Subject: Flying drone dexterity game for four

Hello,

We sell family games online and want a flying drone dexterity game for our autumn range. Up to four players aged six and over flick small tokens from their own side of the table at a little drone standing in the middle. When a token lands in the drone, it must notice by itself, light up, take off, climb at least 1 m and come down again. Each player has three tokens in his own colour. The drone must still fly with three tokens (3 g) aboard.

We expect to sell 50,000 sets a year. In use the game should fit a table area of 600 x 600 mm. For our postal carton, no piece may be longer than 230 mm once the set is taken apart, and the set may weigh at most 300 g without packing. Customers put it together without tools.

Most returns of flying toys are for broken rotors and flat batteries. The drone must survive a fall of 1 m onto a wooden floor, and children will pick it up by whatever sticks out. We want at least 40 flights of four seconds from one charge, and a full charge within 90 minutes from our stock micro-USB lead, whose grip measures 10.6 x 8.5 mm. Our safety file covers a 3.7 V battery and motors rated at 7.5 W in all. The set must pass EN 71-1 and EN 62115.

The price to us should be no more than 9 euros ex works.

We understand that you mould, stamp, turn and bend in house, and buy castings, springs, woodwork, printed film, extrusions, circuit boards and small motors from regular suppliers.

Kind regards,
Product manager, family games

# The design

**What the throw and the flight ask for**

- **Throw.** The token rises about 24 mm and slides 191 mm to the drone. With friction of 0.3 it needs √(2 × 9.81 × (0.024 + 0.3 × 0.191)) = 1.3 m/s, which a finger on a lever can give.
- **Flight.** I estimate 43 g with three tokens of 0.7 g, and 44 g with the 3 g of the brief, so up to 0.43 N of lift.
- **Handling.** I assume 10 N sideways at a rotor when a child grabs it.
- **Parcel and price.** The station must come apart, and 9 euros leaves little for electronics.

**Which aircraft carries a cage of tokens**

The tokens need an open cage low down, with the rotors above it.

| Option | At the brief's limits | Result |
|---|---|---|
| One rotor | About 8 mN m of reaction on a 30 g body of 20 mm gyration radius: 700 rad/s² | The cage spins and throws its tokens |
| Four 78 mm rotors | Same disc area as one of 156 mm | Four motors, four drivers and a gyro: too dear |
| Two coaxial rotors, two motors | Can trim its heading | Second motor (3.8 g) and driver |
| Two coaxial rotors, one motor | Gears hold both at equal, opposite speeds | Chosen; heading cannot be trimmed |

**A station that posts flat**

A one-piece cross would be over 500 mm long. I use a hub with four plug-in ramps. Each ramp has a T-shaped tongue behind the hub's skirt and a 6 mm peg in a springy socket. With its launcher it is 205 mm long. The hub is 171 mm across.

The ramp falls from 22 mm at the hub to 9 mm. A steeper chute and the ring above it lift the token to the well's rim at 33.4 mm, level with the lip of the drone's floor. The cage openings are about 22 mm wide and 31 mm high, for a token 12.6 mm across its flats.

The launcher is a bent lever with 35° of stroke. It falls back by its own weight, so the station needs no spring and no battery.

**One motor, two opposite rotors**

The 8 mm motor stands 12.15 mm from the mast. Its 9-tooth pinion drives the inner shaft's 72-tooth gear directly, and the outer shaft's through a 17-tooth idler. Both ratios are 8:1.

- **Torque.** Hover takes an estimated 1.8 A: 0.68 mN m/A × 1.8 × 8 × 0.85 = 8.3 mN m for both rotors. At 2 A there is 9 mN m.
- **Voltage.** At 3,080 rpm the motor turns at 24,640 rpm: 24,640/14,000 + 1.8 × (0.55 + 0.35) = 3.4 V.
- **Climb.** At 3.7 V the estimated lift is 48 g, so with 3 g aboard the surplus gives (48 − 44)/44 × 9.81 = 0.9 m/s².
- **Teeth.** A rotor's peak of 4.9 mN m, at the current limit of 2.1 A, is 0.45 N at 10.8 mm radius. On the least face of 1.3 mm, with the idler raised by its end play, module 0.3 and a form factor of 0.3 give 3.9 MPa. A blocked lower rotor draws the torque of both, which makes 7.7 MPa, and the shock of the stop has yet to be added.

Every mesh pairs nylon with acetal. The inner shaft is 1.5 mm spring wire and the outer a 2.5 mm hard tube. Four bought bronze bushes carry them. I reckon with a grab at the upper hub; one at the bar or loop above it bends both shafts more and is to be tested. At the hub it acts 51.2 mm above the tube's bush, where the tube sees at most 10 × 51.2/1.02 = 502 MPa, and 19.9 mm above the wire's top bush, where the wire sees about 10 × 19.9/0.33 = 600 MPa. Both must therefore be hard drawn.

**Staying upright without a gyro**

Each rotor has a weighted bar that tends to keep its plane. A ball link passes the bar's tilt to a rocking hub, which changes the blades' pitch. This costs a few small mouldings, pins and steel slugs instead of sensors and servos. One hub, one bar and one link design serve both rotors.

The blades are hinged on shoulder screws and fold about 100° either way, so a finger, a floor or the carton pushes them aside. A blade of 0.75 g with its centre 43 mm from the mast pulls 3.9 N at 3,330 rpm, or 0.9 MPa across its root hole.

**Noticing a token of 0.7 g**

A token weighs 7 mN, too little to work a cheap switch. An infrared lamp in the cage's ceiling therefore shines through a clear floor onto eight receivers on the board beneath. The floor is dished by 1.2 mm and has a 0.8 mm lip to hold the token.

**Materials and processes at 50,000 sets**

| Pieces | Material | Process and what it asks |
|---|---|---|
| Hub, ramps, brackets, levers, tokens, cage, pillar covers, dome, cup | ABS | Injection moulding: thin walls, draft, hollow undersides |
| Ring, panels | ABS, a colour each | Injection moulding; cemented in recesses |
| Floor | PC | Injection moulding; must pass light |
| Drive frame, gear cover, idler, inner gear, heads, rocking hubs, links | Acetal | Injection moulding; pin holes in the heads drilled |
| Pinion, outer gear, bars | PA6 | Injection moulding |
| Blades | PP | Injection moulding, two hands |
| Inner shaft | Spring steel 301 | Sawn, flats ground |
| Outer shaft | Stainless 304 | Sawn tube, flats ground |
| Pins; bar weights | Stainless 304; C10C steel | Cut or headed from wire |
| Labels; cell tape | PVC; foam | Steel-rule die |
| Board | FR4 | Etched and soldered |

One tool each for bracket, lever and token runs in four colours.

**Bought parts and leads**

The motor, 150 mAh lithium polymer cell, bushes, infrared lamp, switch, connectors and screws are bought. The cell stands opposite the motor to balance it.

Two cell leads run down one pillar. Two motor and two lamp leads run down the opposite one. Cemented covers shut both grooves. The plugs have two and four ways, so they cannot be swapped. The cup has an 11.2 mm wide bay for the charging lead's grip.

**Order of assembly and service**

1. Build each rotor aside.
2. Close the gear drive, slip the dome over the mast, then press on the lower and the upper rotor.
3. Fix emitter and cell in the cage, screw in drive and dome from below, lead the wires down and cement the covers.
4. Screw the board under the floor, fit the floor, push the plugs home and screw on the cup.
5. Cement ring and panels into the hub, and stick the labels on hub and ramps. Snap the levers into their brackets and these into the ramps. The customer plugs the ramps into the hub.

Two screws open the cup to reach the plugs. A blade changes with one screw. The cell lies behind the dome and drive, so it is not a customer's repair.

**Check against the brief**

| Target | Verdict |
|---|---|
| 600 x 600 mm | Met: 537 mm with opposite levers pressed |
| Pieces to 230 mm | Met: 205 mm |
| 300 g | Met by estimate: 245 g; to be weighed |
| Four players, three tokens each | Met |
| Assembly without tools | Met: the ramps plug in |
| Notices a token | Missed in part: an estimated one resting place in ten is blind. The board needs more receivers, so that a token shades one wherever it lies; their number and cost are to be worked out |
| Lights up | Four lamps provided; control program still to be written |
| Climbs 1 m with 3 g, comes down | Missed with a guard of 3 g: at 0.2 m/s² the first metre takes √(2 × 1/0.2) = 3.2 s, which leaves 0.8 s of the four to spin up and come down. Larger rotors or a lighter drone have to be worked out, then tested with the guard on; the flight is timed, with no height sensor |
| 40 flights per charge | To be tested: 0.15 × 3,600/1.8/4 = 75 at hover current, fewer in practice |
| Charge in 90 min | To be tested: 150 mAh at 150 mA is 60 min, plus the final taper |
| Stock USB lead | To be tested: the grip has 0.3 mm a side, but stops 1.2 mm short of the socket; if the plug then doesn't latch, the socket must move outward |
| 3.7 V, 7.5 W | Met by rating: one 3.7 V cell and one 7.5 W motor. In use, past the 0.35 ohm of cell and leads, a full cell could give the motor 2.4 × (4.2 − 2.4 × 0.35) = 8.1 W for seconds, so a comparator on the board chops its current at 2.1 A, which is at most 2.1 × (4.2 − 2.1 × 0.35) = 7.3 W. That is only 3% under, on an estimated resistance, so the comparator's tolerance has to be worked out and its limit lowered to suit |
| 1 m fall, handling | Missed by the sum for a landing on the upper hub: 0.041 × 9.81 × 1 = 0.4 J needs 40 mm to stop at the 10 N reckoned for the mast. The guard must keep such blows off it; then fall and handling are to be tested |
| EN 71-1, EN 62115 | Missed: open rotors can strike a child's face, so the guard's form and fixing have to be worked out. The rest is to be tested; a blocked rotor is to be cut off by the controller |
| 9 euros | Not costed yet: pieces, bought parts and assembly have to be priced, with guard and added receivers, before release. Served by one motor, passive stabilizing, shared rotor mouldings and an unpowered station |

Two more weak spots stay open. Near 3.4 V the loaded drone only hovers, so the last of the charge gives no climb; the larger rotors or lighter drone must cure this too, and only flights that reach 1 m count toward the 40. With bars and hubs fully tilted, the two rotors pass by an estimated 2 mm; the blades' bending has to be reckoned in, and the rotors set further apart if they can touch. 
Nothing steers the drone back to its well, so it can drift into a child's face with open rotors. That I don't accept: both rotors need a light guard. At 3.7 V even 3 g of it would leave only (48 − 44 − 3)/47 × 9.81 = 0.2 m/s² for the climb, so larger rotors or a lighter drone must make up for its weight.

The model that follows has neither the guard, nor the lift to carry it, nor the added receivers yet. Please order no tools before all three are in it.

design.py (build123d, millimetres) builds the pieces and their assembly, and ends with product, the parts list, where each made piece names the folder of its shop programs. Its other words: bodies: what moves as one, the first standing still; joins: how the copies of a body hold; joints: a tree, each at 0 in the pose drawn; after: joints that move first; holds_by: the pair that keeps a setting, or hand, or load; loose: taken away before the rest moves; stops: copies that meet at the end of a range; loops: pins that close a linkage; couples: gears, screws, belts and cables; cables: drawn only; order: each copy with the way it comes from, and how far; show: about six seconds of the product at work; beside: lies by the product; yearly: how many are made in a year; spec: the ratings, loads, sizes and flows of such a product; turn: leaves its place by turning; drives: what moves each axis; tools: tool points with their payload; balances: it walks, flies, swims or balances; tolerances: datums, sizes and fits that matter, by piece. Part 1 of 3:

FILE: design.py
"""Drone Flying: a hub with four ramps and launchers, twelve tokens and a coaxial drone with a token cage."""
from functools import cache
from math import acos, atan2, copysign, cos, degrees, hypot, pi, radians, remainder, sin, sqrt, tan

from build123d import *


DRAFT = 0.6
SKIRT_DRAFT = 1.0
PRESS, CRUSH, SLIP = 0.05, 0.2, 0.05  # how tight a seat is on a metal part, and with ribs or fingers that yield; the play of a bore that only guides
TUBE_PRESS, SEAT_BAND = 0.08, [-0.04, 0.03]  # how tight the tube's seats are, which carry the lower rotor's lift; the limits of the drive's pressed bores
UP = (Align.CENTER, Align.CENTER, Align.MIN)

# Hub
HUB_WALL = 1.6
HUB_FLAT, HUB_FLAT_HALF, HUB_R, LOBE_HALF_ANGLE = 75, 31.5, 85.5, 19
WELL_R, WELL_FOOT_R, WELL_Z, RIM_Z = 25, 21.5, 20, 33.4
RING_IN, RING_OUT, RING_OUT_Z = 28.8, 44.6, 30.8
LOBE_CROWN = [(50, 31.2), (65, 29.4), (79.5, 26.3)]
LOBE_EDGE = (87, 21.8)
LANE_TOP, LANE_TOP_Z, LANDING, LANDING_Z = 46, 30.7, 69, 22
LANE_TOP_HALF, LANE_END_HALF, LANE_FLARE = 15, 30.5, 25
INSERT_T, INSERT_PLAY = 1.2, 0.15
PANEL_IN, PANEL_OUT, PANEL_IN_HALF, PANEL_OUT_HALF, PANEL_WAIST = 52.5, 76, 17.4, 14.4, 0.5
NICK_X, NICK_Y, NICK_PITCH, NICK_SIZE, NICK_DEEP = 73.5, 19.5, 2.4, (4.5, 1.2), 0.5
RING_PEG_R, RING_PEG_D, RING_PEG_TIP, RING_SOCKET_Z = 37, 2.4, 27.5, 31.2
HUB_RIB_T, HUB_RIB_Z = 1.0, 19
LABEL_T = 0.15
HUB_LABEL = [(1.5, 12.7), (19.5, 22), (20.3, 21), (20.3, 13), (17.5, 11)]
LABEL_BED = [(0.7, 13.2), (21.4, 24)]
LANE_SLOPE = degrees(acos((LANDING - LANE_TOP) / hypot(LANDING - LANE_TOP, LANE_TOP_Z - LANDING_Z)))

# Ramp: x is the distance from the hub's centre
RAMP_WALL, JOINT_PLAY = 1.5, 0.2
RAMP_ROOT, RAMP_KNEE, RAMP_END, DECK_Z = HUB_FLAT + JOINT_PLAY, 224, 260, 9
RAMP_FOOT = [(RAMP_ROOT, 22.5), (83, 22.3), (85, 20), (137, 18.6), (139, 20.6), (160, 20), (165, 17.2), (186, 16.2), (190, 18), (RAMP_KNEE, 15.6), (RAMP_END, 13)]
TRACK_HALF_ROOT, TRACK_HALF_END, RAMP_SHOULDER = 16.6, 12.3, 0.75
RAILS, RAIL_T, RAIL_H = [(88, 127), (149, 184), (199, 222)], 2.0, 2.2
RAMP_RIBS, RAMP_RIB_T, RAMP_RIB_H = (112, 150, 200), 1.0, 6
TONGUE_TIP, TONGUE_NECK, TONGUE_HALF, NECK_HALF, TONGUE_H = 60, 72.9, 15, 10, 12
RAMP_PEG_X, RAMP_PEG_D, RAMP_PEG_H, SOCKET_SLIT = 66.5, 6, 3.5, 1.5
TRACK_LABEL = [(0.8, 13), (10.5, 13), (14, 7.5), (51, 7.5), (55, 11), (69, 11), (74, 7.5), (141, 7.5)]
RAMP_SLOPE = degrees(acos((RAMP_KNEE - RAMP_ROOT) / hypot(RAMP_KNEE - RAMP_ROOT, LANDING_Z - DECK_Z)))

# Launcher: x from the lever's axis, outward
PIVOT_X, PIVOT_H, LEVER_STROKE = 247, 30, 35
CHEEK_IN, CHEEK_OUT = 7.3, 10.2
CHEEK = [(-16.1, 0), (6.5, 0), (6.3, 14), (4.9, 16), (4.7, 33.7), (0.6, 33.9), (-1.1, 33.4), (-2.6, 32.4), (-5, 29.2), (-13.2, 16.5), (-14.5, 6), (-16.1, 3)]
POD = [(-10.5, 0), (0.5, 0), (0.5, 17.5), (-7.5, 17.5), (-10.5, 14.5)]
EAR_DEEP, EAR_IN, EAR_PLAY = 2, 11.1, 0.2  # the ribs end in ears; these key the bracket in the ramp
EAR = [(-8, 0), (-7.2, -EAR_DEEP), (-3.3, -EAR_DEEP), (-2.5, 0)]
POD_RIB = [*EAR, (-2.5, 9), (-4.5, 12), (-8, 12)]
POD_OUT, POD_RIB_OUT = 12, 12.9
CHEEK_PANELS, CHEEK_PANEL_RISE = [[(-7.5, 19.5), (1.3, 19.5), (1.3, 26), (-3.5, 26)], [(2.6, 16.5), (4.4, 16.5), (4.3, 33), (2.6, 33)]], 0.4
POD_VENTS, POD_VENT_SIZE = [(-2.2, 15), (-2.2, 12.8)], (3, 1.0)
POD_ROOM, POD_ROOM_IN, POD_ROOM_OUT = [(-9, 0), (-1, 0), (-1.3, 15.9), (-6.9, 15.9), (-8.75, 14)], 8.5, 10.7
SILL_H, PLINTH_WALL = 10.5, 1.8
PLINTH_FRONT, FOOT_T, STOP_X, STOP_H = -13.3, 2, -10.4, 16  # the wall that ends the lever's stroke
HOOK_X, HOOK_HALF, HOOK_W, HOOK_T, HOOK_BARB, HOOK_NOSE, HOOK_WINDOW, HOOK_PLAY = -3, 4.6, 8, 1.5, 0.9, 2.6, 1.8, 0.15
HOOK_CATCH = -RAMP_WALL - HOOK_PLAY
LEVER_T, LEVER_HALF, PAD_CORNER = 2.4, 10.3, 3
LEVER_FACE = [(-18.5, -28.8), (-18.5, -13.5), (-2, 7.7), (17.6, 12.5)]
PAD_RIBS, LEVER_SEAMS = (0.4, 0.55, 0.7), (0.25, 0.7)
SPINE, SPINE_HALF, SPINE_RISE = (0.08, 0.88), 4.5, 0.25
AXLE_D, AXLE_HALF, TRUNNION_D, TRUNNION_HALF, TRUNNION_PLAY = 4.4, 7.3, 3.2, 9.1, 0.3
TRUNNION_EDGE, TRUNNION_CATCH, ENTRY_PLAY = 0.3, 0.7, 0.2  # each cheek springs by the catch, with 1.4% of strain
LEVER_WEBS, LEVER_WEB_T = [(5.4, 150), (10.9, 50)], 1.8  # length and angle from the axle
KEEL_T, KEEL_R, KEEL_TOOTH = 2.8, 16.9, 16
KEEL_BACK = [(3.6, -18.7), (3.4, -16.6), (-1, -11.5), (-3.6, -8.6), (-3.4, -4), (0, -1)]

# Token
TOKEN_FLATS, TOKEN_CORNER, TOKEN_H, TOKEN_WALL, TOKEN_EDGE, TOKEN_X = 12.6, 1.5, 12, 1.1, 0.6, 216.5
TOKEN_RUN, TOKEN_IN, TOKEN_HOME = 132, 200, 217  # to the ramp's top, into the cage, and to its middle
TOKEN_HOP, TOKEN_LEAD = 17, 33  # the tilt over the ring, about a point so far ahead

# Drone body: heights are above the table
CUP_Z, CUP_H, SHELL = WELL_Z, 11.4, 0.9
CUP = [(17.6, 0), (20.2, 3.6), (20.8, 7.6), (22.8, 9), (23, CUP_H)]
FLOOR_Z, FLOOR_R, FLOOR_T, DISH_R, DISH_DEEP, LAMP_HOLE = CUP_Z + CUP_H, 24, 1.2, 16.5, 1.2, 3.2
LIP_R, LIP_H = 22.2, 0.8  # keeps a token in, and ends level with the well's rim
PILLAR_Z, CAGE_Z, DOME_Z = FLOOR_Z + FLOOR_T, 64.5, 84
BAND_R, BAND_WALL = 22.3, 1.3
PILLAR_IN, PILLAR_OUT, PILLAR_W, GUSSET = 18, 22, 5.6, 3.5
PILLAR_SLOT, SPIGOT_D, SPIGOT_H, SPIGOT_PLAY = (3.9, 5.3), 2.9, 0.9, 0.2
PLATE_RISE, PLATE_H, PLATE_HALF, PLATE_CORNER = 0.5, 13.5, 13.5, 4
VENT_Y, VENT_Z, VENT_PITCH, VENT_SIZE = 8.5, 6, 2, (3.4, 1)
CEILING_VENT_AT, CEILING_VENT_PITCH, CEILING_VENT_SIZE = (7, 0), 3, (8, 1.5)
SEAM_W, SEAM_DEEP, DIMPLE_D, DIMPLE_Z = 0.7, 0.15, 1.5, 7.5
DOME = [(22.1, 0), (22.05, 1.2), (20, 4.3), (18, 4.5), (17.7, 7), (16, 9.5), (14.6, 9.8), (14.4, 10.7)]
DOME_INSIDE = [(20.12, 2.3), (19.4, 3.4), (17.1, 3.6), (16.8, 6.7), (15.5, 8.65), (13.7, 8.95), (13.55, 10.1)]
DOME_CROWN, MAST_HOLE = [(8.5, 13.3), (2, 14.4)], 4
DOME_NOTCH_W, DOME_NOTCH_DEEP, DOME_LIP, DOME_PLAY = 7, 0.3, 1.5, 0.25
DRIVE_TURN = 45
SCREW_D, SCREW_HEAD, SCREW_HOLE, PILOT, PILOT_DEEP, BOSS_D = 1.4, 2.7, 1.5, 1.1, 5, 3.3
CUP_SCREW_R, CUP_SCREW_SEAT, CUP_RECESS = 20.2, 9.9, 3.2
DOME_SCREWS = [(17.2 * cos(radians(a)), 17.2 * sin(radians(a))) for a in (60, 240)]
WIRE_D, THIN_WIRE_D, GROOVE_W, GROOVE_FROM, GROOVE_TO, STRIP_T, STRIP_PEG = 0.65, 0.5, 3.1, 14.2, 20.7, 1.2, 1.2
EMITTER_D, EMITTER_L, EMITTER_FLANGE, EMITTER_LEGS, EMITTER_PITCH = 3, 4.16, (3.8, 1), 4, 2.54  # 3 mm LED

# Board, under the floor
BOARD_Z, BOARD_T, BOARD_R, BOARD_FLAT, BOARD_HOLE, FLOOR_PILOT = CUP_Z + 4.5, 0.8, 19.1, 16.4, 1.6, 1.2
BOARD_SCREWS = [(15.3 * cos(radians(a)), 15.3 * sin(radians(a))) for a in (0, 170)]  # the board fits one way only
BOARD_TOP, BOARD_RIB = BOARD_Z + BOARD_T, (1.0, 10)
LAMP_R, RECEIVER_R, SWITCH_Y, USB_Y = 10.4, (12, 7.5), 16.1, -15.4  # receivers: toward the openings, and toward the pillars
USB_EDGE, USB_MOUTH = 2.7, 3.4  # the socket's flared mouth overhangs the board's edge
SOCKET_R, SOCKET_BACK, SOCKET_FRONT, SOCKET_H, SOCKET_WALL, PLUG_PITCH, PLUG_H = 11.3, 2, 2.5, 1.4, 0.6, 1.2, 1.1  # Molex Pico-EZmate
CELL_PINS, MOTOR_PINS = ["VBAT", "GND"], ["MOTOR", "GND", "BEAM", "VCC"]
SWITCH_WINDOW, WINDOW_TO, SWITCH_THROW, KNOB_L = 6, 22, 1.5, 4
USB_WINDOW, USB_BAY_W, USB_BAY_Y = (7.8, 2.8), 11.2, -20

# Drive: x points to the motor
MODULE, PRESSURE, SHIFT, DEDENDUM = 0.3, 20, 0.3, 1.35
PINION_TEETH, IDLER_TEETH, GEAR_TEETH = 9, 17, 72  # contact ratios 1.3 at the pinion, 1.6 from idler to gear
PINION_THIN, WHEEL_THIN, GEAR_TIP = 0.02, 0.05, 0.03  # taken off the teeth for a backlash of 0.07 or more, and off the gears' tips to clear the pinion's roots
MOTOR_X, IDLER_R, IDLER_ANGLE = MODULE * (PINION_TEETH + GEAR_TEETH) / 2, 13.25, 17.4
IDLER_AT = (IDLER_R * cos(radians(IDLER_ANGLE)), IDLER_R * sin(radians(IDLER_ANGLE)))
MOTOR_D, MOTOR_L, MOTOR_SHAFT_D, MOTOR_SHAFT_L, SLEEVE_L, SLEEVE_PLAY, SLEEVE_RIB_D = 8, 16.5, 1, 5, 6, 0.4, 1
MOTOR_STOP_END, MOTOR_STOP_T, MOTOR_STOP_GAP = (MOTOR_X + 0.5, -1.5), 1, 0.2  # under the motor's end cap, clear of its leads
FRAME_FOOT_Z, FRAME_Z, FRAME_T, FRAME_RIB, FRAME_TOWER_D, FRAME_TOWER_H = CAGE_Z + SHELL, 83, 0.9, (1, 4), 4.4, 4.6
POST_R, POST_ANGLES = 13.1, (110, 250, 320)
POSTS = [(POST_R * cos(radians(a)), POST_R * sin(radians(a))) for a in POST_ANGLES]
GEAR_FACE, GEAR_WEB, GEAR_RIM_R, GEAR_HOLE_D, GEAR_HOLE_R, INNER_HUB_H, OUTER_HUB_H, GEAR_ROOM = 1.6, 0.8, 9.4, 4.6, 6, 3.9, 4, 11.4
PINION_H, IDLER_H, END_PLAY, IDLER_PIN, IDLER_SEAT, IDLER_PLAY = 4, 3.7, 0.3, 8, 2.2, 0.08
INNER_GEAR_Z = FRAME_Z + FRAME_T + 0.3
GUIDE_BORE, GUIDE_L, GUIDE_FLANGE_D, FLANGE_T = 1.53, 2, 3.5, 0.4
GUIDE_Z, FOOT_BUSH_Z = INNER_GEAR_Z + INNER_HUB_H, FRAME_Z - FRAME_TOWER_H - FLANGE_T
OUTER_GEAR_Z, TUBE_Z = GUIDE_Z + FLANGE_T, GUIDE_Z + GUIDE_L
IDLER_Z = INNER_GEAR_Z + GEAR_FACE + END_PLAY + 0.5  # clear of the inner gear in flight, when the lift has taken up the end play
INNER_D, INNER_Z, INNER_L, INNER_FLAT, UPPER_SEAT = 1.5, 77.5, 68, 0.25, 4
GEAR_FLAT, GEAR_FLAT_SPAN = 0.15, (0.5, 2.7)  # under the inner gear, from its underside
TUBE_D, TUBE_BORE, TUBE_L, TUBE_FLAT, LOWER_SEAT = 2.5, 1.9, 36, 0.15, 3.2
GEAR_SEAT, FLAT_RUN_OUT = OUTER_GEAR_Z + OUTER_HUB_H - TUBE_Z, 0.2
GUIDE_TOP = TUBE_Z + TUBE_L + GUIDE_L
BUSH_Z, BUSH_BORE, BUSH_D, BUSH_L, BUSH_FLANGE_D = OUTER_GEAR_Z + OUTER_HUB_H + END_PLAY, 2.53, 3.5, 4, 4.4
COVER_Z, COVER_T, COVER_RIB, HOOD_D, TOWER_D, COLLAR_GRIP = IDLER_Z + IDLER_H + END_PLAY, 0.9, (0.8, 2.4), 7, 5.3, 2
INNER_EDGE, TUBE_EDGE, BUSH_EDGE = 0.2, 0.1, 0.15
CELL_SIZE, CELL_X, TAPE_T, POCKET_H = (7.5, 25, 15), -11, 1, 4

# Rotors: x lies along the blades, z from the hub's axis
LOWER_Z, UPPER_Z, BAR_RISE, BAR_LEAD = 112.5, 148, 9.5, 54
LOWER_ROCK, UPPER_ROCK = 14, 20
LOWER_TURN, UPPER_TURN = 242, 22
LOWER_SWINGS, UPPER_SWINGS, BLADE_FOLD = (68, 95), (-4, 20), 100
LOWER_HEAD, UPPER_HEAD = (-5, GUIDE_TOP - FLANGE_T - LOWER_Z), (-10.5, 12.2)
PIN_D, PIN_PLAY, PIN_EDGE, LONG_PIN, SHORT_PIN = 1, 0.15, 0.1, 10, 4
TRUNNION_BOSS_D, TRUNNION_BOSS_HALF, PIVOT_PLAY = 2.6, 3.3, 0.12
SHOULDER_D, SHOULDER_PLAY, BLADE_THREAD = 2, 0.2, 3  # the blade's screw
LUG_HALF = 1.2
LOOP_HALF, LOOP_WIRE, LOOP_Z, LOOP_TOP = 3.4, 1.1, 14.2, 19.2
GRIP_H, GRIP_HALF, GRIP_RING, GRIP_WINDOW, FORK_GAP, FORK_ROOT, BLADE_PIVOT, NUT_H = 3.9, 2.9, 4.3, 3, 1.5, 5.4, 10.5, 1.9
SHOULDER_L = (GRIP_H + FORK_GAP) / 2
BALL_R, BALL_D, BALL_PLAY, NECK_D = 7.3, 2.4, 0.15, 1.2
LINK_TURN = 24  # from square to the blades, away from the bar: a hub tilts half as far as its bar, so no blade reaches the other rotor
EYE_D, EYE_T, EYE_GAP, LINK_W = 4.2, 1.8, 0.9, 1.3
BAR_RING_H, BAR_WINDOW, BAR_RING, BAR_EAR, BAR_ROOT_D, BAR_TIP_D = 3, 2.6, (3.9, 4.7), 5.3, 2.2, 1.5
PUCK_X, PUCK_D, PUCK_H, PUCK_EDGE = 39, 8, 4.6, 1.8
WEIGHT_D, WEIGHT_EDGE = 3, 0.3
TAB_R, TAB_T, TAB_L, BLADE_T, CONING = 2.8, 1.3, 4.2, 0.8, 3
# x, leading edge, trailing edge, pitch, camber, thickness
BLADE = [(8, 4.4, -4.6, 13, 0.3, 0.95), (14, 6, -13, 18, 1.3, BLADE_T), (40, 5.2, -10.6, 15, 1.1, BLADE_T),
         (65.5, 4.2, -7.4, 11, 0.7, BLADE_T), (67.5, 2.8, -5.8, 11, 0.4, BLADE_T)]


def lean(height, draft=DRAFT):
    return abs(height) * tan(radians(draft))


def between(x, a, b):
    """The value at x on the straight line through a and b."""
    return a[1] + (b[1] - a[1]) * (x - a[0]) / (b[0] - a[0])


def both_sides(points):
    """An outline that is symmetric about x, from its half."""
    return [(x, -y) for x, y in points] + points[::-1]


def outline(points, plane=Plane.XY):
    with BuildSketch(plane) as sketch:
        with BuildLine():
            Polyline(*points, close=True)
        make_face()
    return sketch.sketch


def spun(*points):
    """A body of revolution about z through (radius, height) points."""
    with BuildPart() as body:
        revolve(outline(points, Plane.XZ), Axis.Z)
    return body.part


def post(d, root, tip, lead_in=0.0, draft=DRAFT):
    """A boss or core pin along z that narrows from its root to its tip."""
    r, way = d / 2 - lean(tip - root, draft), 1 if tip > root else -1
    end = [(r, tip - way * lead_in), (r - lead_in, tip)] if lead_in else [(r, tip)]
    return spun((0, root), (d / 2, root), *end, (0, tip))


def bore(d, mouth, end, lead_in=0.15):
    """A straight seat along z with a chamfered mouth."""
    way = 1 if end > mouth else -1
    return spun((0, mouth), (d / 2 + lead_in, mouth), (d / 2, mouth + way * lead_in), (d / 2, end), (0, end))


def flat(d, deep, start, end):
    """What a flat on its +x side takes off a shaft, between two heights; in a seat it stands as the key."""
    with BuildPart() as body:
        with Locations((d / 2 - deep, 0, (start + end) / 2)):
            Box(deep + 0.2, d, abs(end - start), align=(Align.MIN, Align.CENTER, Align.CENTER))
    return body.part


def pilot(mouth, way, d=PILOT):
    """A cored hole for a self-tapping screw."""
    r, end = d / 2 + lean(PILOT_DEEP / 2), mouth + way * PILOT_DEEP
    return spun((0, mouth), (r + 0.15, mouth), (r, mouth + way * 0.15), (r - lean(PILOT_DEEP), end), (0, end))


def bar_post(size, corner, root, tip):
    """A rectangular post or core along z that narrows from its root to its tip."""
    with BuildPart() as body:
        for z in (root, tip):
            with BuildSketch(Plane.XY.offset(z)):
                RectangleRounded(size[0] - 2 * lean(z - root), size[1] - 2 * lean(z - root), corner)
        loft(ruled=True)
    return body.part


def rib_between(a, b, thick, root, tip):
    """A straight rib from a to b in plan, that narrows from its root to its tip."""
    run = Vector(b) - Vector(a)
    with BuildPart() as body:
        with Locations(a), PolarLocations(run.length / 2, 1, degrees(atan2(run.Y, run.X))):
            add(bar_post((run.length, thick), 0.1, root, tip))
    return body.part


def facet(points):
    return Face(Wire.make_polygon(points))


# ---------------------------------------------------------------- station

def deck(drop=0.0):
    """All that lies under the hub's top face, lowered by drop."""
    with BuildPart() as body:
        with BuildSketch(Plane.XZ):
            with BuildLine():
                crown = [(r, z - drop) for r, z in LOBE_CROWN]
                Polyline((LOBE_EDGE[0], 0), (0, 0), (0, WELL_Z - drop), (WELL_FOOT_R + 0.75 * drop, WELL_Z - drop), (WELL_R + 0.75 * drop, RIM_Z - drop),
                         (RING_IN + 1, RIM_Z - drop), (RING_OUT - 1, RING_OUT_Z - drop), (crown[0][0] - 2, RING_OUT_Z - 0.3 - drop), crown[0])
                Spline(*crown)
                Polyline(crown[-1], (LOBE_EDGE[0], LOBE_EDGE[1] - 1.2 * drop), (LOBE_EDGE[0], 0))
            make_face()
        revolve(axis=Axis.Z)
    return body.part


def ring_band(grow, top, bottom):
    """The ring's cone between two depths under the deck, wider by grow on both edges."""
    z = lambda r: between(r, (RING_IN, RIM_Z), (RING_OUT, RING_OUT_Z))
    inner, outer, slant = RING_IN - grow, RING_OUT + grow, lean(bottom - top, 3)
    return spun((inner, z(inner) - top), (outer, z(outer) - top), (outer - slant, z(outer) - bottom), (inner + slant, z(inner) - bottom))


def panel_plan(grow):
    with BuildSketch() as plan:
        inner, outer = PANEL_IN - grow, PANEL_OUT + grow
        a, b = PANEL_IN_HALF + grow, PANEL_OUT_HALF + grow
        corners = both_sides([(sqrt(inner ** 2 - a ** 2), a), (sqrt(outer ** 2 - b ** 2), b)])
        with BuildLine():
            SagittaArc(corners[0], corners[1], PANEL_WAIST)
            ThreePointArc(corners[1], (outer, 0), corners[2])
            SagittaArc(corners[2], corners[3], PANEL_WAIST)
            ThreePointArc(corners[3], (inner, 0), corners[0])
        make_face()
        fillet(plan.vertices(), 1 + grow)
    return plan.sketch


def crown_band(top, bottom):
    """The lobes' crown between two depths."""
    with BuildPart() as body:
        with BuildSketch(Plane.XZ):
            with BuildLine():
                upper, lower = ([(r, z - drop) for r, z in LOBE_CROWN] for drop in (top, bottom))
                Spline(*upper)
                Spline(*lower)
                Line(upper[0], lower[0])
                Line(upper[-1], lower[-1])
            make_face()
        revolve(axis=Axis.Z)
    return Rot(0, 0, 180) * body.part


def panel_body(grow, top, bottom):
    with BuildPart() as body:
        extrude(panel_plan(grow), RIM_Z + 2)
        add(crown_band(top, bottom), mode=Mode.INTERSECT)
    return body.part


def lane(wall):
    """The chute that leads a token from a ramp up to the ring."""
    start, end, top = LANE_TOP - 0.6 - wall, HUB_FLAT + 6, RIM_Z + 2
    floor = [(start, between(start + 0.2 * wall, (LANE_TOP, LANE_TOP_Z), (LANDING, LANDING_Z)) - wall), (LANDING - 0.2 * wall, LANDING_Z - wall), (end, LANDING_Z - wall)]
    narrowest = LANE_TOP_HALF - lean(LANE_TOP_Z - LANDING_Z, LANE_FLARE)
    half = lambda x, z: between(x, (LANE_TOP, narrowest), (HUB_FLAT, LANE_END_HALF)) + (z - LANDING_Z) * tan(radians(LANE_FLARE)) + 1.2 * wall
    with BuildPart() as body:
        extrude(outline(floor + [(end, top), (start, top)], Plane.XZ), HUB_R / 2, both=True)
        loft([outline(both_sides([(x, half(x, z)) for x in (start - 1, end + 1)]), Plane.XY.offset(z)) for z in (WELL_Z - 1, top + 1)], ruled=True, mode=Mode.INTERSECT)
    return body.part


def hub_plan(inset, z):
    """Four flats for the ramps between four round lobes."""
    flat, corner = HUB_FLAT - inset, HUB_FLAT_HALF + 0.15 * inset
    with BuildSketch(Plane.XY.offset(z)) as plan:
        with BuildLine():
            for turn in range(0, 360, 90):
                at = lambda x, y, more=0: Vector(x, y).rotate(Axis.Z, turn + more)
                lobe = [at(HUB_R - inset, 0, 45 + a) for a in (-LOBE_HALF_ANGLE + 0.5 * inset, 0, LOBE_HALF_ANGLE - 0.5 * inset)]
                Polyline(at(flat, -corner), at(flat, corner), lobe[0])
                ThreePointArc(*lobe)
                Line(lobe[-1], at(flat, -corner, 90))
        make_face()
    return plan.sketch


def hub_body(wall):
    """The hub as one solid; with a wall, the room under it."""
    with BuildPart() as body:
        loft([hub_plan(wall + lean(z, SKIRT_DRAFT), z) for z in (0, RIM_Z + 1)], ruled=True)
        add(deck(wall), mode=Mode.INTERSECT)
        with PolarLocations(0, 4):
            add(lane(wall), mode=Mode.SUBTRACT)
        add(ring_band(0.8 * wall, -1, INSERT_T + wall), mode=Mode.SUBTRACT)
        add([Rot(0, 0, turn) * panel_body(INSERT_PLAY + 0.8 * wall, -1, INSERT_T + wall) for turn in range(45, 360, 90)], mode=Mode.SUBTRACT)
    return body.part


def tongue_notch():
    """The gap in the hub's skirt that a ramp's neck passes."""
    half, high = NECK_HALF + JOINT_PLAY, TONGUE_H + JOINT_PLAY
    with BuildPart() as body:
        extrude(outline([(-half, 0), (half, 0), (half - lean(high), high), (lean(high) - half, high)], Plane.YZ.offset(TONGUE_NECK)), HUB_FLAT + 1 - TONGUE_NECK, dir=(1, 0, 0))
    return body.part


def nicks():
    """Twin slots at both outer corners of a lobe."""
    with BuildPart() as body:
        with BuildSketch():
            with Locations((NICK_X, -NICK_Y), (NICK_X, NICK_Y)), GridLocations(0, NICK_PITCH, 1, 2):
                Rectangle(*NICK_SIZE)
        extrude(amount=RIM_Z)
        add(crown_band(-1, NICK_DEEP), mode=Mode.INTERSECT)
    return body.part


def label_bed():
    """The sunk field in a chute, in which its label lies."""
    with BuildPart() as bed:
        with BuildSketch(Plane(origin=(LANE_TOP, 0, LANE_TOP_Z)).rotated((0, LANE_SLOPE, 0))) as shape:
            add(outline(both_sides(LABEL_BED)))
            fillet(shape.vertices(), 1)
        extrude(amount=LABEL_T, both=True)
    return bed.part


@cache
def make_hub():
    with BuildPart() as socket:
        root = LANDING_Z + 3
        add(post(RAMP_PEG_D + 2.4, root, TONGUE_H))
        r = (RAMP_PEG_D - CRUSH) / 2 + lean(RAMP_PEG_H)
        add(spun((0, TONGUE_H), (r + 0.3, TONGUE_H), (r, TONGUE_H + 0.3), (r - lean(root - TONGUE_H), root), (0, root)), mode=Mode.SUBTRACT)
        with PolarLocations(RAMP_PEG_D / 2, 4, 45):
            add(bar_post((RAMP_PEG_D - 1, SOCKET_SLIT), 0.1, TONGUE_H, root), mode=Mode.SUBTRACT)
    with BuildPart() as room:
        add(hub_body(HUB_WALL))
        with PolarLocations(RAMP_PEG_X, 4):  # sockets of four springy fingers for the ramps' pegs
            add(socket.part, mode=Mode.SUBTRACT)
        with PolarLocations(RING_PEG_R, 4):  # bosses for the ring's pegs
            add(post(RING_PEG_D + 2.6, RIM_Z, RING_PEG_TIP - 1.4), mode=Mode.SUBTRACT)
        with BuildSketch(Plane.XY.offset(HUB_RIB_Z)):  # ribs under the lobes
            with PolarLocations((WELL_FOOT_R + HUB_R) / 2, 4, 45):
                Rectangle(HUB_R - WELL_FOOT_R, HUB_RIB_T)
        extrude(amount=RIM_Z - HUB_RIB_Z, taper=-DRAFT, mode=Mode.SUBTRACT)
    with BuildPart() as hub:
        add(hub_body(0))
        add(room.part, mode=Mode.SUBTRACT)
        with PolarLocations(0, 4):
            add([tongue_notch(), label_bed()], mode=Mode.SUBTRACT)
        with PolarLocations(RING_PEG_R, 4):
            add(bore(RING_PEG_D + 2 * INSERT_PLAY, RING_SOCKET_Z, RING_PEG_TIP - 0.3), mode=Mode.SUBTRACT)
        add([Rot(0, 0, turn) * nicks() for turn in range(45, 360, 90)], mode=Mode.SUBTRACT)
    return hub.part


@cache
def make_ring():
    with BuildPart() as ring:
        add(ring_band(-INSERT_PLAY - 0.05, 0, INSERT_T))
        with PolarLocations(RING_PEG_R, 4):
            add(post(RING_PEG_D, RING_OUT_Z + 0.6, RING_PEG_TIP, 0.3, draft=0))
    return ring.part


@cache
def make_panel():
    return panel_body(0, 0, INSERT_T)


@cache
def make_hub_label():
    with BuildPart() as label:
        with BuildSketch() as shape:
            add(outline(both_sides(HUB_LABEL)))
            fillet(shape.vertices(), 0.6)
        extrude(amount=LABEL_T)
    return label.part


@cache
def make_track_label():
    with BuildPart() as label:
        with BuildSketch() as shape:
            add(outline(both_sides(TRACK_LABEL)))
            fillet(shape.vertices().filter_by_position(Axis.X, 0, TRACK_LABEL[-2][0] + 1), 0.8)
            with Locations((TRACK_LABEL[-1][0], 0)):
                Circle(TRACK_LABEL[-1][1])
        extrude(amount=LABEL_T)
    return label.part


def track_z(x):
    return max(between(x, (RAMP_ROOT, LANDING_Z), (RAMP_KNEE, DECK_Z)), DECK_Z)


def track_half(x):
    return between(x, (RAMP_ROOT, TRACK_HALF_ROOT), (RAMP_END, TRACK_HALF_END))


def ramp_body(wall):
    """The ramp as one solid; with a wall, the room under it."""
    sections = []
    for x, foot in RAMP_FOOT:
        way = (x == RAMP_ROOT) - (x == RAMP_END)
        x += way * wall
        top, shoulder = track_z(x) - wall, RAMP_SHOULDER * track_z(x) - 0.4 * wall
        half = [(foot - wall, 0), (foot - wall - lean(shoulder, 1.5), shoulder), (track_half(x) - 0.6 * wall, top)]
        sections.append(facet([(x + way * lean(z), y, z) for y, z in half + [(-y, z) for y, z in half[::-1]]]))
    with BuildPart() as body:
        loft(sections, ruled=True)
    return body.part


def tongue_body(wall):
    """The T that lies behind the hub's skirt; with a wall, the room under it."""
    plan = lambda w: both_sides([(TONGUE_TIP + w, TONGUE_HALF - w), (TONGUE_NECK - w, TONGUE_HALF - w), (TONGUE_NECK - w, NECK_HALF - w), (RAMP_ROOT + 1 + 2 * wall, NECK_HALF - w)])
    with BuildPart() as body:
        loft([outline(plan(wall + lean(z)), Plane.XY.offset(z)) for z in (0, TONGUE_H - wall)], ruled=True)
    return body.part


def rail(start, end, side):
    """A low kerb along the edge of the track, with sloping ends."""
    sections = []
    for x, high in ((start, 0.05), (start + 2.5, RAIL_H), (end - 2.5, RAIL_H), (end, 0.05)):
        outer, z = track_half(x) - 0.1, track_z(x)
        corners = [(outer - RAIL_T, z - 0.5), (outer, z - 0.5), (outer - lean(high + 0.5, 5), z + high), (outer - RAIL_T + lean(high + 0.5, 5), z + high)]
        sections.append(facet([(x, side * y, z) for y, z in corners]))
    with BuildPart() as body:
        loft(sections, ruled=True)
    return body.part


def ear_notches():
    """The seats of a bracket's ears; they lie ahead of the hooks' middle, so it goes in one way round only."""
    with BuildPart() as notches:
        with BuildSketch(Plane.XZ.offset(EAR_PLAY - EAR_IN)):
            with Locations((PIVOT_X, DECK_Z)):
                add(outline(EAR))
            offset(amount=EAR_PLAY, kind=Kind.INTERSECTION)
        extrude(amount=-TRACK_HALF_END)
        mirror(about=Plane.XZ)
    return notches.part


@cache
def make_ramp():
    with BuildPart() as room:
        add(ramp_body(RAMP_WALL))
        add(tongue_body(RAMP_WALL))
        for x in RAMP_RIBS:
            with BuildSketch(Plane.XY.offset(track_z(x) - RAMP_RIB_H)):
                with Locations((x, 0)):
                    Rectangle(RAMP_RIB_T, 2 * RAMP_FOOT[0][1])
            extrude(amount=RAMP_RIB_H, taper=-DRAFT, mode=Mode.SUBTRACT)
        with Locations((RAMP_PEG_X, 0)):
            add(post(RAMP_PEG_D - 2.6, TONGUE_H - RAMP_WALL - 1, TONGUE_H + RAMP_PEG_H - 1.2))
    with BuildPart() as ramp:
        add(ramp_body(0))
        add(tongue_body(0))
        with Locations((RAMP_PEG_X, 0)):
            add(post(RAMP_PEG_D, TONGUE_H, TONGUE_H + RAMP_PEG_H, 0.4, draft=0))
        add([rail(*span, side) for span in RAILS for side in (1, -1)])
        add(room.part, mode=Mode.SUBTRACT)
        with BuildSketch(Plane.XY.offset(DECK_Z - RAMP_WALL)):  # window for the bracket's hooks
            with Locations((PIVOT_X + HOOK_X, 0)):
                Rectangle(2 * (HOOK_HALF + HOOK_PLAY), HOOK_W + 2 * HOOK_PLAY)
        extrude(amount=RAMP_WALL, taper=-DRAFT, mode=Mode.SUBTRACT)
        add(ear_notches(), mode=Mode.SUBTRACT)
    return ramp.part


def rectangles(*rows):
    """A solid through level rectangles that are symmetric about x: (z, near x, far x, half width)."""
    with BuildPart() as body:
        loft([outline(both_sides([(near, half), (far, half)]), Plane.XY.offset(z)) for z, near, far, half in rows], ruled=True)
    return body.part


def plinth_room():
    """The hollows under a bracket's floor and in its two pods; they are open downward."""
    front, rear, high, top = PLINTH_FRONT + PLINTH_WALL, CHEEK[1][0] - PLINTH_WALL, SILL_H - PLINTH_WALL, max(z for _, z in POD_ROOM)
    with BuildPart() as pod:
        extrude(outline(POD_ROOM, Plane.XZ), POD_ROOM_OUT, dir=(0, 1, 0))
        blade = [(POD_ROOM_IN, 0), (POD_ROOM_OUT, 0), (POD_ROOM_OUT - lean(top), top), (POD_ROOM_IN + lean(top), top)]
        extrude(outline(blade, Plane.YZ), -CHEEK[0][0], both=True, mode=Mode.INTERSECT)
    with BuildPart() as room:
        add(rectangles((0, front, rear, CHEEK_IN), (high, front + lean(high), rear - lean(high), CHEEK_IN - lean(high))))
        add(pod.part)
        add(mirror(pod.part, Plane.XZ, mode=Mode.PRIVATE))
    return room.part


def hook():
    """A snap arm that hangs from the floor; its barb points to +x and catches under the ramp's deck."""
    root, half, tip = SILL_H - PLINTH_WALL, HOOK_W / 2, HOOK_CATCH - HOOK_NOSE
    row = lambda z, far: (z, HOOK_HALF - HOOK_T - lean(z - tip), far, half - lean(root - z))
    with BuildPart() as arm:
        add(rectangles(row(root, HOOK_HALF), row(HOOK_CATCH, HOOK_HALF)))
        add(rectangles(row(HOOK_CATCH, HOOK_HALF + HOOK_BARB), row(HOOK_CATCH - 0.5, HOOK_HALF + HOOK_BARB - 0.02), row(tip, HOOK_HALF - 0.3)))
    return arm.part


def hook_window():
    """The way of the steel that passes through the floor and forms a barb's catch."""
    slant = lean(SILL_H - HOOK_CATCH)
    return rectangles((HOOK_CATCH, HOOK_HALF, HOOK_HALF + HOOK_WINDOW - slant, HOOK_W / 2 + 0.1), (SILL_H, HOOK_HALF - slant, HOOK_HALF + HOOK_WINDOW, HOOK_W / 2 + 0.1 + slant))


def entry_groove(top):
    """The ramp in a cheek's inner face, down which a trunnion spreads the cheek and snaps into its hole."""
    r, crown = (TRUNNION_D + TRUNNION_PLAY) / 2, PIVOT_H + (TRUNNION_D + TRUNNION_PLAY) / 2
    floor = lambda z: between(z, (crown, TRUNNION_HALF - TRUNNION_CATCH), (top, TRUNNION_HALF + ENTRY_PLAY))
    rows = [(PIVOT_H, r - 0.1), (top + 0.1, r + ENTRY_PLAY)]
    with BuildPart() as groove:
        loft([outline([(-half, 0), (half, 0), (half, floor(z)), (-half, floor(z))], Plane.XY.offset(z)) for z, half in rows], ruled=True)
    return groove.part


@cache
def make_bracket():
    front, rear, top = CHEEK[0][0], CHEEK[1][0], max(z for _, z in CHEEK)
    side = Plane.XZ.offset(-CHEEK_OUT)
    with BuildPart() as bracket:
        extrude(outline(CHEEK, side), CHEEK_OUT, dir=(0, -1, 0))
        extrude(outline(POD, side), POD_OUT - CHEEK_OUT, dir=(0, 1, 0), taper=8)
        extrude(outline(POD_RIB, side), POD_RIB_OUT - CHEEK_OUT, dir=(0, 1, 0), taper=8)
        with Locations((0, 0, -EAR_DEEP)):  # under the deck only the ear is left
            Box(-2 * front, EAR_IN, EAR_DEEP, align=(Align.CENTER, Align.MIN, Align.MIN), mode=Mode.SUBTRACT)
        for panel in CHEEK_PANELS:
            extrude(outline(panel, side), CHEEK_PANEL_RISE, dir=(0, 1, 0), taper=8)
        with BuildSketch(Plane.XZ.offset(-POD_OUT)):
            with Locations(*POD_VENTS):
                Rectangle(*POD_VENT_SIZE)
        extrude(amount=0.4, mode=Mode.SUBTRACT)
        with BuildPart(mode=Mode.SUBTRACT):  # the gap between the cheeks, less the plinth
            extrude(outline([(0, 0), (CHEEK_IN, 0), (CHEEK_IN + lean(top + 1), top + 1), (0, top + 1)], Plane.YZ), 1 - front, both=True)
            plinth = [(front, 0), (rear, 0), (rear, SILL_H), (STOP_X + lean(STOP_H - SILL_H), SILL_H), (STOP_X, STOP_H),
                      (PLINTH_FRONT + lean(STOP_H), STOP_H), (PLINTH_FRONT, FOOT_T), (front, FOOT_T)]
            extrude(outline(plinth, Plane.XZ), CHEEK_OUT, both=True, mode=Mode.SUBTRACT)
        with Locations((0, 0, PIVOT_H)):  # the bearing holes run through the cheeks
            Cylinder((TRUNNION_D + TRUNNION_PLAY) / 2, 4 * CHEEK_OUT, rotation=(90, 0, 0), mode=Mode.SUBTRACT)
        add(entry_groove(top), mode=Mode.SUBTRACT)
        mirror(about=Plane.XZ)
        add(plinth_room(), mode=Mode.SUBTRACT)
        with Locations((HOOK_X, 0)), PolarLocations(0, 2):
            add(hook())
            add(hook_window(), mode=Mode.SUBTRACT)
    return bracket.part


def keel():
    """The rib behind the striker; at full stroke the tooth on its tail lies on the bracket's stop."""
    _, knee, neck, _ = (Vector(x + LEVER_T / 2, z - LEVER_T / 4) for x, z in LEVER_FACE)
    root, tip = (Vector(STOP_X + lean(z + STOP_H - PIVOT_H), -z).rotate(Axis.Z, LEVER_STROKE) for z in (KEEL_TOOTH - 4, KEEL_TOOTH))
    web = outline([(0, 0), (neck.X, neck.Y), (knee.X, knee.Y), (knee.X, tip.Y), *KEEL_BACK])
    tooth = outline([(root.X, root.Y), (tip.X, tip.Y), *KEEL_BACK[:2]])
    with BuildSketch(Plane.XZ) as plan:
        add(web)
        Circle(KEEL_R, mode=Mode.INTERSECT)
        add(tooth)
    return plan.sketch


@cache
def make_lever():
    foot, knee, neck, tip = (Vector(*p) for p in LEVER_FACE)
    ways = [(b - a).normalized() for a, b in ((foot, knee), (knee, neck), (neck, tip))]
    inward = [Vector(w.Y, -w.X) for w in ways]
    mitre = lambda a, b: (a + b) * (LEVER_T / (1 + a.dot(b)))
    back = [tip + inward[2] * LEVER_T, neck + mitre(*inward[1:]), knee + mitre(*inward[:2]), foot + inward[0] * LEVER_T]
    seams = [knee + (neck - knee) * f - inward[1] * 0.35 for f in LEVER_SEAMS]
    with BuildPart() as lever:
        with BuildSketch(Plane.XZ) as plate:
            add(outline([foot, knee, neck, tip, *back]))
            for corner, radius in ((knee, 2.5), (neck, 4), (tip, 0.6), (back[0], 0.6), (foot, 0.6)):
                fillet(plate.vertices().sort_by_distance(corner)[0], radius)
            with Locations(*[neck + (tip - neck) * f + inward[2] * 0.45 for f in PAD_RIBS]):
                Circle(0.75)
            with Locations(*seams):
                Circle(0.6, mode=Mode.SUBTRACT)
        extrude(amount=LEVER_HALF, taper=DRAFT)
        with BuildSketch(Plane.XZ):  # the raised band along the slope
            low, high = (knee + (neck - knee) * f for f in SPINE)
            add(outline([low + inward[1], low - inward[1] * SPINE_RISE, high - inward[1] * SPINE_RISE, high + inward[1]]))
            with Locations(*seams):
                Circle(0.65, mode=Mode.SUBTRACT)
        extrude(amount=SPINE_HALF, taper=DRAFT)
        with BuildSketch(Plane.XZ):  # the axle, braced to striker and pad
            Circle(AXLE_D / 2)
            for length, angle in LEVER_WEBS:
                Rectangle(length, LEVER_WEB_T, rotation=angle, align=(Align.MIN, Align.CENTER))
        extrude(amount=AXLE_HALF, taper=DRAFT)
        extrude(keel(), KEEL_T / 2, dir=(0, -1, 0))
        add(post(TRUNNION_D, 0, TRUNNION_HALF, TRUNNION_EDGE, draft=0), rotation=(90, 0, 0))
        with BuildSketch(Plane((tip.X, 0, tip.Y), x_dir=(ways[2].X, 0, ways[2].Y), z_dir=(-inward[2].X, 0, -inward[2].Y))):  # the pad's round corner
            with Locations((0, -LEVER_HALF)):
                Rectangle(2 * PAD_CORNER, 2 * PAD_CORNER)
            with Locations((0.2 - PAD_CORNER, PAD_CORNER - LEVER_HALF - 0.2)):
                Circle(PAD_CORNER + 0.05, mode=Mode.SUBTRACT)
        extrude(amount=LEVER_T + 1, both=True, mode=Mode.SUBTRACT)
        mirror(about=Plane.XZ)
    return lever.part


@cache
def make_token():
    with BuildPart() as token:
        with BuildSketch() as plan:
            RegularPolygon(TOKEN_FLATS / 2, 8, major_radius=False, rotation=22.5)
            fillet(plan.vertices(), TOKEN_CORNER)
        extrude(amount=TOKEN_H, taper=DRAFT)
        fillet(token.edges().group_by(Axis.Z)[0] + token.edges().group_by(Axis.Z)[-1], TOKEN_EDGE)
        add(post(TOKEN_FLATS - 2 * TOKEN_WALL, 0, TOKEN_H - TOKEN_WALL, 0.4), mode=Mode.SUBTRACT)  # cored from below
    return token.part


# ---------------------------------------------------------------- drone body

def cup_body(wall):
    """The cup as one solid; with a wall, the room in it."""
    shifts = [(-0.6, 1.02), (-1, 0.4), (-0.95, 0.6), (-1, 0.6), (-1.02, 0)]
    points = [(r + wall * dr, z + wall * dz) for (r, z), (dr, dz) in zip(CUP, shifts)]
    return spun((0, wall), *points, (0, CUP_H))


def switch_window():
    """The opening for the switch; the core forms it where it passes the cavity."""
    sill = BOARD_TOP - CUP_Z - 0.3
    with BuildPart() as window:
        with BuildSketch(Plane.XY.offset(sill)):
            Circle(WINDOW_TO - 0.1)
            Rectangle(SWITCH_WINDOW, WINDOW_TO, align=(Align.CENTER, Align.MIN), mode=Mode.INTERSECT)
        extrude(amount=CUP_H - sill, taper=-DRAFT)
    return window.part


def usb_bay():
    """A flat for the grip of the charging plug, with the window to the socket."""
    with BuildPart() as bay:
        with BuildSketch(Plane.XZ.offset(-USB_BAY_Y)):
            Rectangle(USB_BAY_W, CUP_H, align=(Align.CENTER, Align.MIN))
        extrude(amount=FLOOR_R)
        with BuildSketch(Plane.XZ.offset(-USB_BAY_Y)):
            with Locations((0, BOARD_TOP - CUP_Z + 1.25)):
                RectangleRounded(*USB_WINDOW, 0.6)
        extrude(amount=-SHELL - 0.15)
    return bay.part


@cache
def make_cup():
    with BuildPart() as room:
        add(cup_body(SHELL))
        with PolarLocations(CUP_SCREW_R, 2, DRIVE_TURN + 90):
            add(post(CUP_RECESS + 2.2, 0, CUP_H), mode=Mode.SUBTRACT)
        with Locations((0, USB_BAY_Y + SHELL + lean(CUP_H) - 3)):  # the walls of the plug's bay
            add(bar_post((USB_BAY_W + 2 * (SHELL + lean(CUP_H)), 6), 0.5, 0, CUP_H), mode=Mode.SUBTRACT)
        with Locations((0, SWITCH_Y), (0, USB_Y)):  # ribs that bear the board under switch and socket
            add(bar_post(BOARD_RIB, 0.2, 0, BOARD_Z - CUP_Z), mode=Mode.SUBTRACT)
    with BuildPart() as cup:
        add(cup_body(0))
        add(room.part, mode=Mode.SUBTRACT)
        add([switch_window(), usb_bay()], mode=Mode.SUBTRACT)
        with PolarLocations(CUP_SCREW_R, 2, DRIVE_TURN + 90):
            add(post(CUP_RECESS + 0.2, 0, CUP_SCREW_SEAT), mode=Mode.SUBTRACT)
            Cylinder(SCREW_HOLE / 2, CUP_H, align=UP, mode=Mode.SUBTRACT)
    return cup.part


@cache
def make_floor():
    lip, seat = FLOOR_T + LIP_H, BOARD_TOP - FLOOR_Z
    with BuildPart() as floor:
        with BuildSketch(Plane.XZ):  # a shallow dish, a flat rim and a flared lip
            with BuildLine():
                for z in (FLOOR_T, 0):
                    ThreePointArc((0, z - DISH_DEEP), (DISH_R / 2, z - 0.75 * DISH_DEEP), (DISH_R, z))
                Polyline((DISH_R, FLOOR_T), (LIP_R, FLOOR_T), (LIP_R + 0.2, lip), (FLOOR_R - 0.5, lip), (FLOOR_R, lip - 0.4), (FLOOR_R, LIP_H), (CUP[-1][0], 0), (DISH_R, 0))
                Line((0, FLOOR_T - DISH_DEEP), (0, -DISH_DEEP))
            make_face()
        revolve(axis=Axis.Z)
        with Locations(Rot(0, 0, -DRIVE_TURN)), Locations(*BOARD_SCREWS):  # bosses that carry the board
            add(post(BOSS_D + 0.2, 0.2, seat))
            add(pilot(seat, 1, FLOOR_PILOT), mode=Mode.SUBTRACT)
        with BuildSketch():
            Circle(LAMP_HOLE / 2)
            with PolarLocations((PILLAR_IN + PILLAR_OUT) / 2, 2):
                RectangleRounded(*PILLAR_SLOT, 0.4)
            with Locations((0, CUP_SCREW_R)):
                Circle((SPIGOT_D + SPIGOT_PLAY) / 2)
            with Locations((0, -CUP_SCREW_R)):
                Circle(SCREW_HOLE / 2)
        extrude(amount=lip, both=True, mode=Mode.SUBTRACT)
    return floor.part


def band(rise=0.0):
    return post(2 * (BAND_R + rise), 0, DOME_Z - CAGE_Z)


def band_room():
    high = DOME_Z - CAGE_Z
    return post(2 * (BAND_R - BAND_WALL + lean(high)), high, SHELL, 0.4)


def vents():
    """Two slots through each end of the plate on +x."""
    with BuildPart() as slots:
        with BuildSketch(Plane.YZ):
            with Locations((-VENT_Y, VENT_Z), (VENT_Y, VENT_Z)), GridLocations(VENT_PITCH, 0, 2, 1):
                SlotOverall(*VENT_SIZE, rotation=90)
        extrude(amount=BAND_R + 2)
        add(band_room(), mode=Mode.SUBTRACT)
    return slots.part


def pillar(length):
    return Pos((PILLAR_IN + PILLAR_OUT) / 2, 0) * bar_post((PILLAR_OUT - PILLAR_IN, PILLAR_W), 0.6, 0, -length)


def pillar_face():
    """The slice of a pillar that faces the tokens; where leads run behind it, it is a piece of its own."""
    foot = FLOOR_Z - CAGE_Z
    with BuildPart() as slab:
        extrude(outline([(GROOVE_FROM, 0), (PILLAR_IN + STRIP_T, 0), (PILLAR_IN + STRIP_T + lean(foot), foot), (GROOVE_FROM, foot)], Plane.XZ), PILLAR_W, both=True)
    return slab.part


def wire_groove():
    """The way of four leads and their plug through the ceiling, and of the leads down a pillar."""
    return Pos((GROOVE_FROM + GROOVE_TO) / 2, 0) * bar_post((GROOVE_TO - GROOVE_FROM, GROOVE_W), 0.3, FLOOR_Z - CAGE_Z, SHELL)


@cache
def make_pillar_cover():
    """Shuts the groove of a pillar and the hole over it. Its peg hooks into the ceiling, and its foot stands in the floor."""
    slant = lean(CAGE_Z + SHELL - FLOOR_Z)
    with BuildPart() as cover:
        add(pillar(CAGE_Z - FLOOR_Z))
        add(pillar_face(), mode=Mode.INTERSECT)
        with Locations((GROOVE_FROM - 0.4, 0)):
            Box(PILLAR_IN - GROOVE_FROM + 0.8, PILLAR_W - 1.6, STRIP_T, align=(Align.MIN, Align.CENTER, Align.MAX))
        with Locations((GROOVE_FROM + slant + 0.1, 0)):
            Box(STRIP_PEG, GROOVE_W - 2 * slant - 0.4, SHELL - 0.1, align=(Align.MIN, Align.CENTER, Align.MIN))
        chamfer(cover.edges().filter_by(Axis.Y).group_by(Axis.Z)[-1], 0.2)
    return cover.part

@cache
def make_cage():
    high, long = DOME_Z - CAGE_Z, CAGE_Z - PILLAR_Z
    thick, wide, _ = CELL_SIZE
    with BuildPart() as plates:  # raised plates over two of the openings
        shape = [(PLATE_HALF, 0), (PLATE_HALF - 0.3, PLATE_H - PLATE_CORNER), (PLATE_HALF - PLATE_CORNER, PLATE_H)]
        extrude(outline(shape + [(-y, z) for y, z in shape[::-1]], Plane.YZ), BAND_R + 2, both=True)
        add(band(PLATE_RISE), mode=Mode.INTERSECT)
    with BuildPart() as seam:
        vee = lambda r: [(r - SEAM_DEEP, 0), (r + SEAM_DEEP, -SEAM_W), (r + SEAM_DEEP, SEAM_W)]
        loft([outline(vee(BAND_R - lean(z)), Plane.XY.offset(z)) for z in (0, high)], ruled=True)
    with BuildPart() as cage:
        add(band())
        add(plates.part, rotation=(0, 0, -DRIVE_TURN))
        add(band_room(), mode=Mode.SUBTRACT)
        with PolarLocations(0, 2, -DRIVE_TURN):
            add(vents(), mode=Mode.SUBTRACT)
        with PolarLocations(BAND_R - lean(DIMPLE_Z) + DIMPLE_D - SEAM_DEEP - 0.05, 1, -90 - DRIVE_TURN), Locations((0, 0, DIMPLE_Z)):
            Sphere(DIMPLE_D, rotation=(0, 0, 90), mode=Mode.SUBTRACT)
        with PolarLocations(0, 2):  # the pillars that carry leads reach through the floor
            add(pillar(long + FLOOR_T))
            add([pillar_face(), wire_groove()], mode=Mode.SUBTRACT)
        with PolarLocations(0, 2, 90):
            add(pillar(long))
            add(seam.part, mode=Mode.SUBTRACT)
        for turn, side in ((0, -1), (90, 1), (180, -1), (270, 1)):
            root = side * (PILLAR_W / 2 - 0.6)
            corners = [(root, 0), (root + side * (GUSSET + 0.6), 0), (root, -GUSSET - 1.5)]
            extrude(outline(corners, Plane.YZ.offset(PILLAR_OUT - 2)).rotate(Axis.Z, turn), 1.1, dir=Vector(1, 0, 0).rotate(Axis.Z, turn))
        with Locations((0, CUP_SCREW_R)):  # a spigot clocks the floor
            add(post(SPIGOT_D, -long, -long - SPIGOT_H))
            add(pilot(-long - SPIGOT_H, 1), mode=Mode.SUBTRACT)
        with Locations((0, -CUP_SCREW_R)):
            add(pilot(-long, 1), mode=Mode.SUBTRACT)
        with BuildSketch(Plane.XY.offset(SHELL)):  # the cell's pocket
            with Locations((CELL_X, 0)), GridLocations(thick + 1.4, wide / 2, 2, 2):
                Rectangle(1, 3)
            with Locations((CELL_X - 1.5, 0)), GridLocations(0, wide + 1.4, 1, 2):
                Rectangle(3, 1)
        extrude(amount=POCKET_H - 1)
        stop_top = FRAME_Z - MOTOR_L - MOTOR_STOP_GAP - CAGE_Z
        add(rib_between(POSTS[-1], MOTOR_STOP_END, MOTOR_STOP_T, SHELL, stop_top))  # keeps the motor in its sleeve when the drone falls
        with Locations(*POSTS):  # collars that locate the frame's legs
            add(post(BOSS_D + 1.8, SHELL, SHELL + 1.2))
            add(bore(BOSS_D - 0.05, SHELL + 1.2, SHELL), mode=Mode.SUBTRACT)
        add(post(EMITTER_D + 1.9, SHELL, EMITTER_L))  # the emitter's seat; its lens ends flush with the ceiling
        add(bore(EMITTER_D + 3 * SLIP, EMITTER_L, 0), mode=Mode.SUBTRACT)
        with BuildSketch():
            with Locations(*POSTS, *DOME_SCREWS):
                Circle(SCREW_HOLE / 2)
            with Locations(CEILING_VENT_AT), GridLocations(CEILING_VENT_PITCH, 0, 3, 1):  # the motor's air
                SlotOverall(*CEILING_VENT_SIZE, rotation=90)
        extrude(amount=SHELL, mode=Mode.SUBTRACT)
    return cage.part


def dome_body(points, drop):
    with BuildPart() as body:
        with BuildSketch(Plane.XZ):
            with BuildLine():
                crown = [(r, z - drop) for r, z in DOME_CROWN]
                Polyline(crown[-1], (0, crown[-1][1]), (0, points[0][1]), *points)
                ThreePointArc(points[-1], *crown)
            make_face()
        revolve(axis=Axis.Z)
    return body.part


@cache
def make_dome():
    lip_r = BAND_R - BAND_WALL + lean(DOME_Z - CAGE_Z) - DOME_PLAY
    mouth, crown = BUSH_Z + BUSH_L - COLLAR_GRIP - DOME_Z, DOME_CROWN[-1][1]
    with BuildPart() as collar:  # steadies the tower of the gear cover
        add(post(TOWER_D + 2.2, crown, mouth))
        add(post(TOWER_D + 0.2, mouth, crown), mode=Mode.SUBTRACT)
    with BuildPart() as room:
        add(dome_body([(lip_r - SHELL, -DOME_LIP)] + DOME_INSIDE, SHELL))
        add(collar.part, mode=Mode.SUBTRACT)
        with Locations(*DOME_SCREWS):  # screw bosses
            add(post(BOSS_D + 0.3, DOME_CROWN[0][1], FRAME_FOOT_Z - DOME_Z), mode=Mode.SUBTRACT)
    with BuildPart() as dome:
        add(dome_body(DOME, 0))
        add(post(2 * lip_r, 0, -DOME_LIP, 0.25))
        with Locations(*DOME_SCREWS):
            add(post(BOSS_D + 0.3 - 2 * lean(DOME_CROWN[0][1] + DOME_LIP), -DOME_LIP, FRAME_FOOT_Z - DOME_Z))
        add(room.part, mode=Mode.SUBTRACT)
        with Locations(*DOME_SCREWS):
            add(pilot(FRAME_FOOT_Z - DOME_Z, 1), mode=Mode.SUBTRACT)
        with BuildPart(mode=Mode.SUBTRACT):  # four notches in the shoulder
            with PolarLocations(BAND_R - 2, 4, 45):
                Box(6, DOME_NOTCH_W, 12, align=UP)
            (r0, z0), (r1, z1) = DOME[1:3]
            add(spun((r0 + 1, z0 + 0.5), (r0 - DOME_NOTCH_DEEP - 0.4, z0 + 0.5), (r1 - DOME_NOTCH_DEEP - 0.1, z1 + 0.2), (r0 + 1, z1 + 0.2)), mode=Mode.INTERSECT)
        with BuildPart(mode=Mode.SUBTRACT):  # the seam runs over the top, from one side to the other
            Box(SEAM_W / 2, 2 * BAND_R, crown, align=UP)
            add(dome_body([(r - SEAM_DEEP, max(z - SEAM_DEEP, 0)) for r, z in DOME], SEAM_DEEP), mode=Mode.SUBTRACT)
        Cylinder(MAST_HOLE / 2, 20, align=UP, mode=Mode.SUBTRACT)
    return dome.part


@cache
def make_board():
    with BuildPart() as board:
        with BuildSketch():
            Circle(BOARD_R)
            Rectangle(2 * BOARD_FLAT, 2 * BOARD_FLAT, rotation=DRIVE_TURN, mode=Mode.INTERSECT)
            with Locations((0, USB_Y - USB_EDGE)):
                Rectangle(2 * BOARD_R, BOARD_R, align=(Align.CENTER, Align.MAX), mode=Mode.SUBTRACT)
            with Locations(*BOARD_SCREWS):
                Circle(BOARD_HOLE / 2, mode=Mode.SUBTRACT)
        extrude(amount=BOARD_T)
    return board.part


@cache
def make_cell_tape():
    with BuildPart() as tape:
        with BuildSketch():
            RectangleRounded(CELL_SIZE[0] - 1, CELL_SIZE[1] - 2, 1)
        extrude(amount=TAPE_T)
    return tape.part


# ---------------------------------------------------------------- drive

def involute(angle):
    return tan(angle) - angle


def teeth(count, shift, thin=WHEEL_THIN, short=0.0):
    """A spur gear's outline, with a tooth on +x."""
    pitch, pressure = MODULE * count / 2, radians(PRESSURE)
    base, tip, root = pitch * cos(pressure), pitch + MODULE * (1 + shift) - short, pitch - MODULE * (DEDENDUM - shift)
    thickness = MODULE * (pi / 2 + 2 * shift * tan(pressure)) - thin
    half = lambda r: thickness / (2 * pitch) + involute(pressure) - involute(acos(min(base / r, 1)))
    start = max(root, base)
    flank = [start, 0.55 * start + 0.45 * tip, tip]
    at = lambda r, side, n=0: (r * cos(2 * pi * n / count + side * half(r)), r * sin(2 * pi * n / count + side * half(r)))
    with BuildLine() as tooth:
        for side in (-1, 1):
            ThreePointArc(*[at(r, side) for r in flank])
            if root < base:
                Line(at(root, side), at(base, side))
        Line(at(tip, -1), at(tip, 1))
        Line(at(root, 1), at(root, -1, 1))
    with BuildSketch() as gear:
        make_face([edge.rotate(Axis.Z, 360 * k / count) for k in range(count) for edge in tooth.edges()])
    return gear.sketch


def main_gear(shaft_d, hub_h):
    """A wheel with a rim, a pierced web and a hub that is still solid."""
    with BuildPart() as gear:
        extrude(teeth(GEAR_TEETH, -SHIFT, short=GEAR_TIP), GEAR_FACE)
        add(post(2 * GEAR_RIM_R, GEAR_FACE, GEAR_WEB), mode=Mode.SUBTRACT)
        add(post(shaft_d + 1.9, 0, hub_h, draft=0))
        with PolarLocations(GEAR_HOLE_R, 6):
            Cylinder(GEAR_HOLE_D / 2, GEAR_FACE, align=UP, mode=Mode.SUBTRACT)
    return gear.part


@cache
def make_inner_gear():
    """Moulded over the inner shaft, and keyed in its flat."""
    with BuildPart() as gear:
        add(main_gear(INNER_D, INNER_HUB_H))
        Hole(INNER_D / 2)
        add(flat(INNER_D, GEAR_FLAT, *GEAR_FLAT_SPAN))
    return gear.part
